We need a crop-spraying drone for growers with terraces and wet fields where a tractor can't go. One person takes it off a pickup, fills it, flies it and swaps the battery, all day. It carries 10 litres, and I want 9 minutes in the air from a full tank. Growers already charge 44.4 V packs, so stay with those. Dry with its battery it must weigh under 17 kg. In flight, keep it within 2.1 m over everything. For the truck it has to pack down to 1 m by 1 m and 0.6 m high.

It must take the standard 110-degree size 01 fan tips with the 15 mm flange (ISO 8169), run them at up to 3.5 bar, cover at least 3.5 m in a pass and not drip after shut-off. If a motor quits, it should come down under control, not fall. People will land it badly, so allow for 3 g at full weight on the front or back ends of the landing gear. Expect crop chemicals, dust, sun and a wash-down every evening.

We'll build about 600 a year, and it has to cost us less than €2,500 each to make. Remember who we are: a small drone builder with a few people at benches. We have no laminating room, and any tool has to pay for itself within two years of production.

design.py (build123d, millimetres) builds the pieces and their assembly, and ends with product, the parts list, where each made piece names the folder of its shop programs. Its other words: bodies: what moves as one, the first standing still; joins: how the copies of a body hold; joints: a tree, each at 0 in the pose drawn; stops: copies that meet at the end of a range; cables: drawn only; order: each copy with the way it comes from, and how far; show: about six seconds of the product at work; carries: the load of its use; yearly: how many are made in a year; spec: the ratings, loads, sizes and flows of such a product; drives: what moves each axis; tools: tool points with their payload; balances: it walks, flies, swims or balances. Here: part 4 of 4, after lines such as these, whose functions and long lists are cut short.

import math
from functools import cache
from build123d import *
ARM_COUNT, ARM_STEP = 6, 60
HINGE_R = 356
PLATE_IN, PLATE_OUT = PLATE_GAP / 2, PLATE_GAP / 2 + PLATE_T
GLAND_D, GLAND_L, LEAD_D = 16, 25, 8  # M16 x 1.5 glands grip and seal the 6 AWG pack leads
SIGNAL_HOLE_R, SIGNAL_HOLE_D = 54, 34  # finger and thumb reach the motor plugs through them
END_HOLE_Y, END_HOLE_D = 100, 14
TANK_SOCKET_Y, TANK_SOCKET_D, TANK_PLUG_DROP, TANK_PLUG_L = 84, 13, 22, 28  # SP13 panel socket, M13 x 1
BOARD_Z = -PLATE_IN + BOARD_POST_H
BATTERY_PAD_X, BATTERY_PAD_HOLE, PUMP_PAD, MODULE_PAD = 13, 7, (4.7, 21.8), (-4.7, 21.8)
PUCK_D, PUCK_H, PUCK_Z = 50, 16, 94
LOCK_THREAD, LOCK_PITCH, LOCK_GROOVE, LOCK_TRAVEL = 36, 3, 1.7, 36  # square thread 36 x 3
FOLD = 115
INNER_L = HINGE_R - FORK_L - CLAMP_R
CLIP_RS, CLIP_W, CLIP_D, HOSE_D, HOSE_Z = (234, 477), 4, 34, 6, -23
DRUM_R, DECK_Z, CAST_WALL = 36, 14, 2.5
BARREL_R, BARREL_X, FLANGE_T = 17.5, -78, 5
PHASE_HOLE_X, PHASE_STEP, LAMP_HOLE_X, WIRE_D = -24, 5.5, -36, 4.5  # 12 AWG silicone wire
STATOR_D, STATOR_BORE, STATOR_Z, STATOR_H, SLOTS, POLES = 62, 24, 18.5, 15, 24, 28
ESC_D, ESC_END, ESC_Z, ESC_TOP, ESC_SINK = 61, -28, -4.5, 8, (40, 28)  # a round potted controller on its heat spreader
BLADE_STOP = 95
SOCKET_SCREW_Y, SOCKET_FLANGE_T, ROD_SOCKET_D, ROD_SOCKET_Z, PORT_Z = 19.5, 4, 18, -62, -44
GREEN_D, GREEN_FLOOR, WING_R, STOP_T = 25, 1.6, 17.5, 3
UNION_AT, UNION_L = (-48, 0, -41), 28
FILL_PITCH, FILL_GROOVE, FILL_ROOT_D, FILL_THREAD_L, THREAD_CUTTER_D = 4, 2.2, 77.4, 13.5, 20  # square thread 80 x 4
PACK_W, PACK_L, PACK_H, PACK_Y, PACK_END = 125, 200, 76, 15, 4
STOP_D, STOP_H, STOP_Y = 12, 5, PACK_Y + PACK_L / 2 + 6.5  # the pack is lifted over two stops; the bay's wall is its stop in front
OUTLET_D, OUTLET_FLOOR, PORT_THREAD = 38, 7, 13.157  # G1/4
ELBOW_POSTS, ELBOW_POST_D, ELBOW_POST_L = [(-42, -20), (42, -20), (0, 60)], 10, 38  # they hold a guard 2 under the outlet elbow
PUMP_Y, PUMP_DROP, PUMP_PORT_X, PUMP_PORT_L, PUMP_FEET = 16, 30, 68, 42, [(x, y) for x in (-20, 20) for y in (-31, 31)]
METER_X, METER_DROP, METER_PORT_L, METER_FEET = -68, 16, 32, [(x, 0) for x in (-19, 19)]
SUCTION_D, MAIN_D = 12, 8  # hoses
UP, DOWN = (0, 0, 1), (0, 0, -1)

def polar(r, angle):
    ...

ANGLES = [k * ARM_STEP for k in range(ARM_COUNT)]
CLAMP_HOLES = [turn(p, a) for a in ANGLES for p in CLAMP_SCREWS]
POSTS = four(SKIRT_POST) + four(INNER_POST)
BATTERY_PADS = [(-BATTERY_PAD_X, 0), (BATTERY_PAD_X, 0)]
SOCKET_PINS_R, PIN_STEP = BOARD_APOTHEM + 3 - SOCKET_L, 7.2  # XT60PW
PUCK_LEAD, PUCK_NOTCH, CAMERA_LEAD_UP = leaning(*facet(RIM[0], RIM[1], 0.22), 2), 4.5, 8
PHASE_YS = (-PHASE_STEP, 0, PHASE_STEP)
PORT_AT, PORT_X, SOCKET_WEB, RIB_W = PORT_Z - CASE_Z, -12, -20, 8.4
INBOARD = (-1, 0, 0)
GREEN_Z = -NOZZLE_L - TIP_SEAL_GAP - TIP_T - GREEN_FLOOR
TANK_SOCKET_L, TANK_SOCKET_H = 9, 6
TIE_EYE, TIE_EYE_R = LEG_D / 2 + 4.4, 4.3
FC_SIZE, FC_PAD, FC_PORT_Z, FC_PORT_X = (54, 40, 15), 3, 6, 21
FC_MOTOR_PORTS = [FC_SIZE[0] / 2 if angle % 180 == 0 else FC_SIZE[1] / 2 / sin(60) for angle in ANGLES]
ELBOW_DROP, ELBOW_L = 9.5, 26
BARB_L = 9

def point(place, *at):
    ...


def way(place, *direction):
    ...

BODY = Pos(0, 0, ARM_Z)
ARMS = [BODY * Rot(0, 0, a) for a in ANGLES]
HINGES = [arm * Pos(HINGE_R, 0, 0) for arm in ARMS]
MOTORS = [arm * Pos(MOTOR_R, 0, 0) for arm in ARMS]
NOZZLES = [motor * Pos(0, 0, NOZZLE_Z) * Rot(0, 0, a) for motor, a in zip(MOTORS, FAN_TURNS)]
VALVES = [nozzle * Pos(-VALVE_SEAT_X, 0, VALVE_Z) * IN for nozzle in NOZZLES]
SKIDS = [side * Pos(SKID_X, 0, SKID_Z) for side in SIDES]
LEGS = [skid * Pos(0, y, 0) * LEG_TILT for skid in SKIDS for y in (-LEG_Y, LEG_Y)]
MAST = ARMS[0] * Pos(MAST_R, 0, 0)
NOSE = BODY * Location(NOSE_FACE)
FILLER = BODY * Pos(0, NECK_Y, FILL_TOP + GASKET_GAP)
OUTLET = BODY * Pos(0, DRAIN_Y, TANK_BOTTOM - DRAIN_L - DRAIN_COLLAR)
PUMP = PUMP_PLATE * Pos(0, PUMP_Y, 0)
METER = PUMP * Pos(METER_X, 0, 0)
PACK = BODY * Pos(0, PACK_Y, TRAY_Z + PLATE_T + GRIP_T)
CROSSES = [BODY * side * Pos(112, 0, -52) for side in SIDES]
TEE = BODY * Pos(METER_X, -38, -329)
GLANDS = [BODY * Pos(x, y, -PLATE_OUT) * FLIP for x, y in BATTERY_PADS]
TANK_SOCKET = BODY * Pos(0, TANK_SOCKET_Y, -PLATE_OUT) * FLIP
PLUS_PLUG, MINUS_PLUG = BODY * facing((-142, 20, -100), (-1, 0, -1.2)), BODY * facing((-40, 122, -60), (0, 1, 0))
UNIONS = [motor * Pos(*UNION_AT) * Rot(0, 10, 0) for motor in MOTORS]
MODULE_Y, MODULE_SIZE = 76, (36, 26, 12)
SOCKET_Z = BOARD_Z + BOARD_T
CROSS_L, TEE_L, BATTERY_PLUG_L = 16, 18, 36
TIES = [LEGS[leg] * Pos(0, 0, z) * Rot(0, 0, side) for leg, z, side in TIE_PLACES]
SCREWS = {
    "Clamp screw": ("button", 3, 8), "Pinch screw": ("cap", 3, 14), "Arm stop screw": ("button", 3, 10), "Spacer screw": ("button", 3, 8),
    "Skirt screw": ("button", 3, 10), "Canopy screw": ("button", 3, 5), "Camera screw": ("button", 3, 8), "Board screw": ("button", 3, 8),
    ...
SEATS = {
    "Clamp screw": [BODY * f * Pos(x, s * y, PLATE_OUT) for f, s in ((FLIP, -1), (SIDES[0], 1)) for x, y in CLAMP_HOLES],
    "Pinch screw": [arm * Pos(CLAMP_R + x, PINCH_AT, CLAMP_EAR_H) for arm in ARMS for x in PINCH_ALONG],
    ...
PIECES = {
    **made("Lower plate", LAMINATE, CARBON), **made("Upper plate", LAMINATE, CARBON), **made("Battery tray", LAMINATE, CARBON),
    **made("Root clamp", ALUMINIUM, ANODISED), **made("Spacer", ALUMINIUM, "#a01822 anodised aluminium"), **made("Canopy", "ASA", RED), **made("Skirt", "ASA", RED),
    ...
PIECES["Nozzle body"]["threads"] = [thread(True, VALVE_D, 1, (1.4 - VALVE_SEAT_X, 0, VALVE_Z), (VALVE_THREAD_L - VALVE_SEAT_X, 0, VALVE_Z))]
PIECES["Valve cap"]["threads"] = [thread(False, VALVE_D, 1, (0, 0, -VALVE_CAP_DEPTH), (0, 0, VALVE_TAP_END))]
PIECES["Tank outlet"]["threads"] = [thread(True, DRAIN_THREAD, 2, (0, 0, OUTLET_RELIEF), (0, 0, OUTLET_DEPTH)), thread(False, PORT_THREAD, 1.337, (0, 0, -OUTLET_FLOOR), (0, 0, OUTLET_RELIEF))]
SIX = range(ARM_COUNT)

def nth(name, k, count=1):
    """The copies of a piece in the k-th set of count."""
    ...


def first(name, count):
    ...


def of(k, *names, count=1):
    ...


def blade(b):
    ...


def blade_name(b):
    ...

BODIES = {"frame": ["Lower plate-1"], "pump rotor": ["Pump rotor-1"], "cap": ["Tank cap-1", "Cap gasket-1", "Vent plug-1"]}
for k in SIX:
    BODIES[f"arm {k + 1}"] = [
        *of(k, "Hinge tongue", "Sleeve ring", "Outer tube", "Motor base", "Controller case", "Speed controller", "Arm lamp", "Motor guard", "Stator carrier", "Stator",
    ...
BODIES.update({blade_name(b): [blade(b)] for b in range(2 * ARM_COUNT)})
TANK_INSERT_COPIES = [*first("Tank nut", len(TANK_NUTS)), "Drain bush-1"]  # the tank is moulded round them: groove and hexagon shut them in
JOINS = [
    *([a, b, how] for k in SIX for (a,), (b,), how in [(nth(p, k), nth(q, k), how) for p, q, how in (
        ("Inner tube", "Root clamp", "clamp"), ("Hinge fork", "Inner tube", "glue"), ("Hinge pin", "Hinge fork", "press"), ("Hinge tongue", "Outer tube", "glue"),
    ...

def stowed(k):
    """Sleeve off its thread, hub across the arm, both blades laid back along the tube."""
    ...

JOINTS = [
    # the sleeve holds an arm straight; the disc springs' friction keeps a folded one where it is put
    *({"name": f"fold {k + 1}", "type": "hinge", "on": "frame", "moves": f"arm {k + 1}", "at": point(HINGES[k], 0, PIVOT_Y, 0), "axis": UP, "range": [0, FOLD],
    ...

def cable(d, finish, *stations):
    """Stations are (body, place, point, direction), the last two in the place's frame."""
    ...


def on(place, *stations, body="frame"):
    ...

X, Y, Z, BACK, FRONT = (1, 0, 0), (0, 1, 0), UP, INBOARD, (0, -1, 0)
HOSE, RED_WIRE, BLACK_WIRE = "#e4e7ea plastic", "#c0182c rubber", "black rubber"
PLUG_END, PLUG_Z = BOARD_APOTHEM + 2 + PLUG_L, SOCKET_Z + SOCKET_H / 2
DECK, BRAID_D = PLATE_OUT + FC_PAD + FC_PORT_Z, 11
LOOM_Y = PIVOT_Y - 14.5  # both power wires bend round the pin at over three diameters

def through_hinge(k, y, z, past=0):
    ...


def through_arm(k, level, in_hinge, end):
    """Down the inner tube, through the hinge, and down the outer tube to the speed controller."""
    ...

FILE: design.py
def arm_cables(k):
    arm, a = f"arm {k + 1}", ANGLES[k]
    side, fore = CROSSES[k in (2, 3, 4)], {1: 1, 2: -1, 4: 1, 5: -1}.get(k)
    start = on(side, ((0, fore * CROSS_L, 0), (0, fore, 0)), ((8, fore * 58, 2), (0, fore, 0.05)), ((-8, fore * 130, 16), (-0.15, fore, 0.2))) if fore else on(side, ((CROSS_L, 0, 0), X))
    return [
        *(cable(WIRE_D, wire, *on(ARMS[k], ((PLUG_END, s * PIN_STEP / 2, PLUG_Z), X)), *through_arm(k, s * 2.3, (LOOM_Y, s * 2.3), (ESC_END, 0, 2 + s * 2.3)))
          for s, wire in ((1, RED_WIRE), (-1, BLACK_WIRE))),
        cable(2, "white rubber", *on(ARMS[k], ((FC_MOTOR_PORTS[k], 0, DECK), X), ((SIGNAL_HOLE_R + 8, 0, PLATE_IN), (0.5, 0, -1))), *through_arm(k, 5.8, (LOOM_Y + 3, 0), (ESC_END, 5, 4))),
        cable(BRAID_D, "black fabric", *through_hinge(k, LOOM_Y, 0, 6)),  # a braided sleeve round these three takes the rubbing, and pushes them back into the way
        *(cable(WIRE_D, BLACK_WIRE, *on(MOTORS[k], ((PHASE_HOLE_X, y, DECK_Z), Z), ((PHASE_HOLE_X, y, STATOR_Z - 1.8), Z), body=arm)) for y in PHASE_YS),
        cable(1.5, BLACK_WIRE, *on(MOTORS[k], ((ESC_END, 0, -3.6), BACK), ((LAMP_HOLE_X, 0, -12), DOWN), ((LAMP_HOLE_X, 0, -BARREL_R), DOWN), body=arm)),
        cable(HOSE_D, HOSE, *start, *on(ARMS[k], ((CLIP_RS[0], 0, HOSE_Z), X), ((HINGE_R - 50, 0, -34), (1, 0, -0.1))),
              *on(ARMS[k], ((HINGE_R + 50, 0, -35), (1, 0, 0.1)), ((CLIP_RS[1], 0, HOSE_Z), X), body=arm), *on(UNIONS[k], ((-UNION_L / 2, 0, 0), X), body=arm)),
        cable(HOSE_D, HOSE, *on(UNIONS[k], ((UNION_L / 2, 0, 0), X), body=arm), *on(MOTORS[k], ((PORT_X - BARB_L, 0, PORT_Z), X), body=arm)),
    ]


def along_leg(tie, rise, out=0, side=0, heading=Z):
    """A station in a tie's eye, or so far above it and further out."""
    return ("frame", TIES[tie], (TIE_EYE + out, side, rise), heading)


def riser(k):
    """From the tee up a front leg to a distributor."""
    s = (1, -1)[k]
    return cable(MAIN_D, HOSE, *on(TEE, ((s * TEE_L, 0, 0), (s, 0, 0))), *on(BODY, *[((40, -38, -329), X)][:s + 1], ((s * 140, -56, -296), (s, -0.4, 1))),
                 along_leg(k, 0), along_leg(k, 52, 5), *on(BODY, ((s * 136, -72, -137), (-s * 0.05, 0.3, 1)), ((s * 132, -36, -106), (-s * 0.3, 1, 0.3))),
                 *on(CROSSES[k], ((0, 0, -CROSS_L), Z)))


def through_gland(k):
    """Up through a gland to its pad on the power board."""
    return [*on(GLANDS[k], ((0, 0, GLAND_L), DOWN)), *on(BODY, ((*BATTERY_PADS[k], BOARD_Z), Z))]


# Rails: the pack gives 44.4 V and 360 A (30C). Hover takes 72 A, and full throttle 345 A for seconds, through two plugs (180 A, 400 A for 10 s),
#   6 AWG silicone leads (35 K warmer after 10 s of it) and two glands to the power board, which is laid out for the 345 A.
#   Each of the six 80 A speed controllers takes 12 A in hover and 57 A at peak through an XT60 and two 12 AWG wires, and feeds its stator by three plugged phase leads and its lamp by a 5 V lead.
#   The pump's own driver takes 2.5 A, to which it limits a stall, through fuse F1 and the tank plug, which also carries its pulses and the flow meter's lead.
#   The power module takes 0.6 A through fuse F2, reports the pack's voltage, and gives 5 V 3 A to the flight controller and 12 V 1 A to receiver and camera. Both fuses break 1000 A.
#   The flight controller sends pulses to each speed controller and to the pump, and reads antenna, receiver and flow meter, which it feeds with 5 V.
#   There are no brakes or encoders. The radio disarms the motors, and pulling the anti-spark plug cuts every drive.
#   Each arm has its own 60 A fuse on the board, so that a blown one costs one motor; the pack's own protection covers the leads before them.
#   The flight controller ends thrust above 50 N a rotor on average after 5 s, or above 70 N with a motor stopped. The flow meter tells when the tank is empty.
CABLES = [
    *(c for k in SIX for c in arm_cables(k)),
    cable(LEAD_D, RED_WIRE, *on(PACK, ((-45, PACK_L / 2, 50), Y)),
          *on(BODY, ((-85, 150, -118), BACK), ((-160, 120, -150), (-0.5, -0.7, -0.7)), ((-180, 60, -188), FRONT), ((-177, 24, -156), (0.2, -0.3, 1))),
          *on(PLUS_PLUG, ((0, 0, BATTERY_PLUG_L), DOWN))),
    cable(LEAD_D, RED_WIRE, *on(PLUS_PLUG, ((0, 0, 0), DOWN)), *on(BODY, ((-95, 18, -74), (1, -0.15, 0)), ((-39, 6, -73), (1, -0.25, 0))), *through_gland(0)),
    cable(LEAD_D, BLACK_WIRE, *on(PACK, ((-25, PACK_L / 2, 50), Y)), *on(BODY, ((-28, 156, -111.5), Y), ((-34, 183, -86), Z)), *on(MINUS_PLUG, ((0, 0, BATTERY_PLUG_L), DOWN))),
    cable(LEAD_D, BLACK_WIRE, *on(MINUS_PLUG, ((0, 0, 0), DOWN)), *on(BODY, ((0, 24, -73), (0.55, -1, 0))), *through_gland(1)),
    cable(3, BLACK_WIRE, *on(BODY, ((*PUMP_PAD, SOCKET_Z), Z), ((5, 38, 16), Y), ((2, 68, 6), (0, 1, -0.5))), *on(TANK_SOCKET, ((2, 0, -TANK_SOCKET_L), Z))),
    cable(3, BLACK_WIRE, *on(BODY, ((*MODULE_PAD, SOCKET_Z), Z), ((-5, 38, 16), Y), ((3, 86, 9), Y), ((2, END_HOLE_Y, PLATE_IN), Z), ((2, MODULE_Y + MODULE_SIZE[1] / 2, DECK - 1), FRONT))),
    *(cable(3, BLACK_WIRE, *on(BODY, ((0, s * (MODULE_Y - MODULE_SIZE[1] / 2), DECK), (0, -s, 0)), ((0, s * FC_SIZE[1] / 2, DECK), (0, -s, 0)))) for s in (1, -1)),
    cable(2.5, BLACK_WIRE, *on(BODY, ((-FC_PORT_X, FC_SIZE[1] / 2, DECK), Y), ((-18, 44, PLATE_IN), (0.2, 0.6, -1)), ((-6, 72, 2), (0.4, 1, -0.4))),
          *on(TANK_SOCKET, ((-2, 0, -TANK_SOCKET_L), Z))),
    # the lead to pump and meter follows a rear leg, which keeps the battery's way out free
    cable(6, BLACK_WIRE, *on(TANK_SOCKET, ((TANK_PLUG_L, 0, TANK_PLUG_DROP), X)), *on(BODY, ((98, 80, -76), (1, -0.3, -1))),
          along_leg(3, 0, heading=DOWN), along_leg(2, 52, 5, heading=DOWN), along_leg(2, 0, heading=DOWN), *on(BODY, ((152, 125, -272), (-0.6, 1, -0.1))),
          *on(PUMP, ((90, 46, -8), BACK), ((34, 52, -16), (-1, 0, -0.4)), ((14, 24, -PUMP_DROP), FRONT))),
    cable(2, BLACK_WIRE, *on(PUMP, ((6, 24, -PUMP_DROP), Y), ((-30, 44, -26), BACK)), *on(METER, ((0, 15, -25), FRONT))),
    cable(3, BLACK_WIRE, *on(NOSE, ((0, CAMERA_LEAD_UP, 0), DOWN)), *on(BODY, ((0, -END_HOLE_Y, PLATE_IN), Z), ((0, -MODULE_Y - MODULE_SIZE[1] / 2, DECK - 1), Y))),
    cable(3, BLACK_WIRE, *on(MAST, ((10, 8, PUCK_Z), DOWN), ((0, 12, 50), (-0.3, 0.2, -1))), *on(BODY * Location(PUCK_LEAD), ((0, 0, 4), DOWN), ((0, 0.5, -6), DOWN)),
          *on(BODY, ((70, 46, 8), BACK), ((*polar(SIGNAL_HOLE_R, 52), PLATE_IN), Z), ((FC_PORT_X, FC_SIZE[1] / 2, DECK), FRONT))),
    cable(SUCTION_D, HOSE, *on(OUTLET, ((ELBOW_L, 0, -OUTLET_FLOOR - ELBOW_DROP), X)), *on(BODY, ((PUMP_PORT_X, 54, -346), Y), ((PUMP_PORT_X, 120, -346), Y)),
          *on(PUMP, ((PUMP_PORT_X, -PUMP_PORT_L, -PUMP_DROP), Y))),
    cable(MAIN_D, HOSE, *on(PUMP, ((PUMP_PORT_X, PUMP_PORT_L, -PUMP_DROP), Y), ((36, 72, -28), BACK), ((-34, 68, -18), BACK)), *on(METER, ((0, METER_PORT_L, -METER_DROP), FRONT))),
    cable(MAIN_D, HOSE, *on(METER, ((0, -METER_PORT_L, -METER_DROP), FRONT)), *on(TEE, ((0, 150, 0), FRONT), ((0, TEE_L, 0), FRONT))),
    riser(0), riser(1),
]


def put(copies, direction=UP, travel=80):
    return {"put": [copies] if isinstance(copies, str) else copies, "from": list(direction), "travel": travel}


def drive_in(name, which=None):
    """Steps for the screws of a name, one for each way that they come from."""
    ways = {}
    for k in which or range(len(SEATS[name])):
        ways.setdefault(tuple(way(SEATS[name][k], *UP)), []).append(f"{name}-{k + 1}")
    return [put(copies, direction, SCREWS[name][2] + 3) for direction, copies in ways.items()]


def group(name, steps, direction, travel):
    return [{"group": name, "steps": steps}, put(f"@{name}", direction, travel)]


def all_six(name, direction=UP, travel=80, count=1):
    return put(first(name, ARM_COUNT * count), direction, travel)

def arm_steps(k):
    out = way(ARMS[k], *X)
    return [put(nth("Inner tube", k), out, 80), put(nth("Arm grommet", k), out, INNER_L), *([put("Mast clamp-1", out, INNER_L)] if k == 0 else []),
            put(nth("Hose clip", k), out, 120), put(nth("Hinge fork", k), out, 60),
            *group(f"tongue {k + 1}", [put(nth("Hinge tongue", k)), {"put": nth("Sleeve ring", k), "in_place": "opened"}], out, 20),  # stretched over the neck
            put(nth("Hinge spring", k, 2), way(ARMS[k], *Y), 15), put(nth("Hinge pin", k), UP, 30), put(nth("Outer tube", k), out, 60)]


def motor_steps(k):
    (lower, upper), (lower_in, upper_in) = nth("Bearing outer ring", k, 2), nth("Bearing inner ring", k, 2)
    return [
        {"group": f"bell {k + 1}", "steps": [put(nth("Bell cap", k)), put(nth("Motor shaft", k), UP, 40), put(nth("Flux ring", k), DOWN, 40), put(nth("Magnet set", k), DOWN, 40)]},
        *group(f"motor {k + 1}", [
            put(nth("Stator carrier", k)), put(nth("Preload washer", k), UP, 20), put([upper, upper_in], UP, 20), put(nth("Bearing spacer", k), DOWN, 30), put([lower, lower_in], DOWN, 20),
            put(nth("Stator", k), UP, 30), put(nth("Phase pin", k, len(PHASE_YS)), DOWN, 20),  # soldered to the stator's leads
            put(nth("Motor base", k), DOWN, 30), {"put": nth("Phase potting", k), "in_place": "poured"},
            *drive_in("Carrier screw", range(4 * k, 4 * k + 4)), put(f"@bell {k + 1}", UP, 50), put(nth("Shaft washer", k), DOWN, 20), *drive_in("Shaft screw", [k])], UP, 40),
        *group(f"case {k + 1}", [put(nth("Controller case", k)), put(nth("Speed controller", k), UP, 30), put(nth("Unit gasket", k), UP, 20), put(nth("Arm lamp", k), DOWN, 20)], DOWN, 40)]


def nozzle_steps(k):
    valve = [put(nth(name, k), way(VALVES[k], *UP), 25) for name in ("Diaphragm", "Valve piston", "Valve spring", "Valve cap")]
    return [put(nth("Hose barb", k), way(ARMS[k], *INBOARD), 25),
            *group(f"rod {k + 1}", [put(nth("Drop rod", k)), {"put": nth("Rod seal", k, 2), "in_place": "opened"}], DOWN, 30),  # stretched over the spigots
            put(nth("Rod pin", k), way(ARMS[k], *Y), 20), put(nth("Nozzle body", k), DOWN, 30), *drive_in("Nozzle screw", [k]),
            put(nth("Nozzle nut", k), way(NOZZLES[k], *Y), 15), *valve,
            put(nth("Tip screen", k), DOWN, 30), put(nth("Tip seal", k), DOWN, 30),
            {"group": f"tip {k + 1}", "steps": [put(nth("Nozzle cap", k)), put(nth("Spray tip", k), UP, 25)]},
            {"put": [f"@tip {k + 1}"], "turn": {"at": point(NOZZLES[k], 0, 0, 0), "axis": UP, "angle": -90}, "from": DOWN, "travel": 30}]


def leg_steps(k):
    down, along = way(LEGS[2 * k], *DOWN), way(SKIDS[k], *Y)
    back = [-v for v in along]
    sleeves, caps = nth("Skid sleeve", k, 3), nth("Skid cap", k, 2)
    return [put(nth("Leg", k, 2), down, 60), put(nth("Tank bracket", k, 2), down, 240),
            *group(f"skid {k + 1}", [put(nth("Skid", k)), put(sleeves[1], along, 250), put(f"Skid tee-{2 * k + 1}", back, 160), put(f"Skid tee-{2 * k + 2}", along, 160),
                                     put(sleeves[0], along, 110), put(sleeves[2], back, 110), put(caps[0], back, 20), put(caps[1], along, 20),
                                     *drive_in("Skid set screw", [2 * k, 2 * k + 1])], down, 40)]


OFF_SLOPE = way(PUMP, *DOWN)
# leads are drawn through each arm before its case is closed, and hoses are pushed on last; neither is a step
# the open straps are laid under the tray before it is screwed down; only their closing is a step
ORDER = [
    put("Lower plate-1"), put("Edge seal-1", UP, 10), put([*first("Lead gland", 2), "Tank socket-1"], DOWN, 20), put([*first("Gland nut", 2), "Panel nut-1"], UP, 20),
    all_six("Root clamp"), *drive_in("Clamp screw", range(len(CLAMP_HOLES))), put(first("Spacer", len(POSTS))), *drive_in("Spacer screw", range(4)),
    put(first("Board post", 4)), *drive_in("Post screw"),
    *group("board", [put("Power board-1"), *(put(of(k, "Motor socket", "Motor plug")) for k in SIX), all_six("Arm fuse", DOWN, 20)], UP, 60), *drive_in("Board screw"),
    *group("skirt", [put("Skirt-1"), *(put(nth("Tab insert", k), way(seat, *UP), 10) for k, seat in enumerate(SEATS["Canopy screw"])),
                     put(["Camera-1", *first("Camera lamp", 2)], way(NOSE, *UP), 20), *drive_in("Camera screw")], DOWN, 60), *drive_in("Skirt screw"),
    *({"put": nth("Leg socket", k, 2), "path": [[0, 0, -3], way(SKIDS[k], -10, 0, 0), [0, 0, -60]]} for k in (0, 1)), *drive_in("Leg socket screw"),
    *(step for k in SIX for step in arm_steps(k)), *drive_in("Fork screw"), *drive_in("Tongue screw"), *drive_in("Arm stop screw"), *drive_in("Pinch screw"), *drive_in("Mast screw"),
    *({"put": nth("Lock sleeve", k), "path": [way(ARMS[k], 12, 0, 0), way(ARMS[k], 280, 0, 0)], "lead": LOCK_PITCH, "at": point(HINGES[k], 0, 0, 0)} for k in SIX),
    *(put(nth("Hose clip", k + ARM_COUNT), way(ARMS[k], *X), 150) for k in SIX),
    *(step for k in SIX for step in motor_steps(k)), *drive_in("Clocking screw"), *drive_in("Unit screw"), *drive_in("Case screw"),
    all_six("Motor guard", DOWN), *drive_in("Guard screw"),
    *group("deck", [put("Upper plate-1"), put(first("End grommet", 2), DOWN, 10)], UP, 80),
    *drive_in("Clamp screw", range(len(CLAMP_HOLES), 2 * len(CLAMP_HOLES))), *drive_in("Spacer screw", range(4, 4 + len(POSTS))),
    put(["Damping pad-1", "Power module-1", "Receiver-1"]), put("Flight controller-1"), put("Mast-1"), put("Antenna-1"),
    *leg_steps(0), *leg_steps(1), *drive_in("Leg top screw"), *drive_in("Leg foot screw"),
    *(put(nth("Leg nut", k), way(seat, *DOWN), 10) for k, seat in enumerate(SEATS["Leg top screw"])),
    *group("tank", [
        put(TANK_INSERT_COPIES), put("Tank-1"), put("Battery tray-1"), *drive_in("Tray screw"), put(first("Tray stop", 2)), *drive_in("Stop screw"), put(first("Battery pad", 2)),
        *group("outlet", [put("Tank outlet-1"), put("Outlet gasket-1", UP, 20), put("Tank strainer-1", UP, 20)], DOWN, 60),
        put("Outlet elbow-1", DOWN), put(first("Elbow post", len(ELBOW_POSTS)), DOWN, 20), put("Elbow guard-1", DOWN, 20), *drive_in("Elbow screw"),
        put("Pump plate-1", OFF_SLOPE), *drive_in("Plate screw"),
        put(["Pump-1", "Pump rotor-1"], OFF_SLOPE), put("Flow meter-1", OFF_SLOPE), *drive_in("Pump screw")], Y, 420), *drive_in("Tank bolt"),
    {"group": "cap", "steps": [put("Tank cap-1"), put("Cap gasket-1", DOWN, 30), put("Vent plug-1", UP, 10)]},
    {"put": ["@cap"], "path": [[0, 0, 3 * FILL_PITCH], [0, 0, 15]], "lead": FILL_PITCH, "at": point(FILLER, 0, 0, 0)},
    all_six("Rod socket", DOWN), *drive_in("Rod screw"), *(step for k in SIX for step in nozzle_steps(k)), put("Tank plug-1", DOWN, 20),
    all_six("Hose union", DOWN), put("Hose tee-1", DOWN, 60), put("Hose cross-1", X, 60), put("Hose cross-2", BACK, 60),
    put("Canopy-1"), *drive_in("Canopy screw"),
    all_six("Propeller hub"), *drive_in("Hub screw"), all_six("Blade bush", count=2), all_six("Blade washer", count=2), put([blade(b) for b in range(12)]),
    all_six("Wave washer", count=2), all_six("Hub plate"), *drive_in("Blade screw"),
    {"put": ["Battery-1", *first("Battery end", 2), *first("Battery bumper", 4)], "path": [[0, 0, STOP_H + 2.5], [0, 300, 0]]},
    {"put": first("Battery strap", 2) + first("Carry strap", 2), "in_place": "wound"},
    put("Plus plug-1", BACK, 80), put("Minus plug-1", Y, 200), {"put": first("Cable tie", len(TIES)), "in_place": "tied"},
]


def spin(turns):
    return {"pump": 360 * turns, **{f"rotor {k + 1}": (-1) ** k * 360 * turns for k in SIX}}


product = {
    "name": "Six-rotor 10 L crop-spraying drone",
    "yearly": 600,
    "pieces": PIECES, "bodies": BODIES, "joins": JOINS, "joints": JOINTS, "cables": CABLES, "order": ORDER,
    "stops": [*({"joint": f"fold {k + 1}", "at": at, "between": of(k, "Hinge tongue", "Hinge fork")} for k in SIX for at in (0, FOLD)),
              *({"joint": blade_name(b), "at": at, "between": [blade(b), f"Propeller hub-{b // 2 + 1}"]} for b in range(2 * ARM_COUNT) for at in (-BLADE_STOP, BLADE_STOP))],
    # direct drive at 0.053 N m an ampere: 25 A without pause, which lifts 50 N, and 57 A for seconds
    "drives": [*({"joint": f"rotor {k + 1}", "by": of(k, "Stator", "Magnet set"), "rated": 1.35, "peak": 3, "speed": 39000} for k in SIX),
               {"joint": "pump", "by": ["Pump-1", "Pump rotor-1"], "rated": 0.25, "peak": 0.45, "speed": 18000}],
    "tools": [{"on": "Tank-1", "at": point(BODY, 0, 0, -230), "payload_kg": 10}],
    "balances": True,
    "carries": [{"on": ["Tank-1"], "newtons": 100}],
    "show": [
        {"move": spin(6), "seconds": 2.5, "steady": True},
        {"move": {name: value + (spin(6).get(name) or 0) for k in SIX for name, value in stowed(k).items()}, "seconds": 1.5},
        {"move": {f"fold {k + 1}": FOLD for k in SIX}, "seconds": 1.5},
        {"move": {f"fold {k + 1}": 0 for k in SIX}, "seconds": 1},
    ],
    "spec": {"grams": 15000,
             "volts": 44.4, "watts": 3100, "run_hours": 0.15,
             "flows": [{"of": "water", "in": point(FILLER, 0, 0, -8), "out": point(OUTLET, ELBOW_L - 2, 0, -OUTLET_FLOOR - ELBOW_DROP)},
                       {"of": "water", "bar": 3.5, "in": point(MOTORS[0], PORT_X - BARB_L + 1, 0, PORT_Z), "out": point(VALVES[0], 0, 5, -2)},
                       {"of": "water", "bar": 3.5, "in": point(VALVES[0], 0, 0, -2), "out": point(NOZZLES[0], 0, 0, GREEN_Z + GREEN_FLOOR - 6)}]},
}
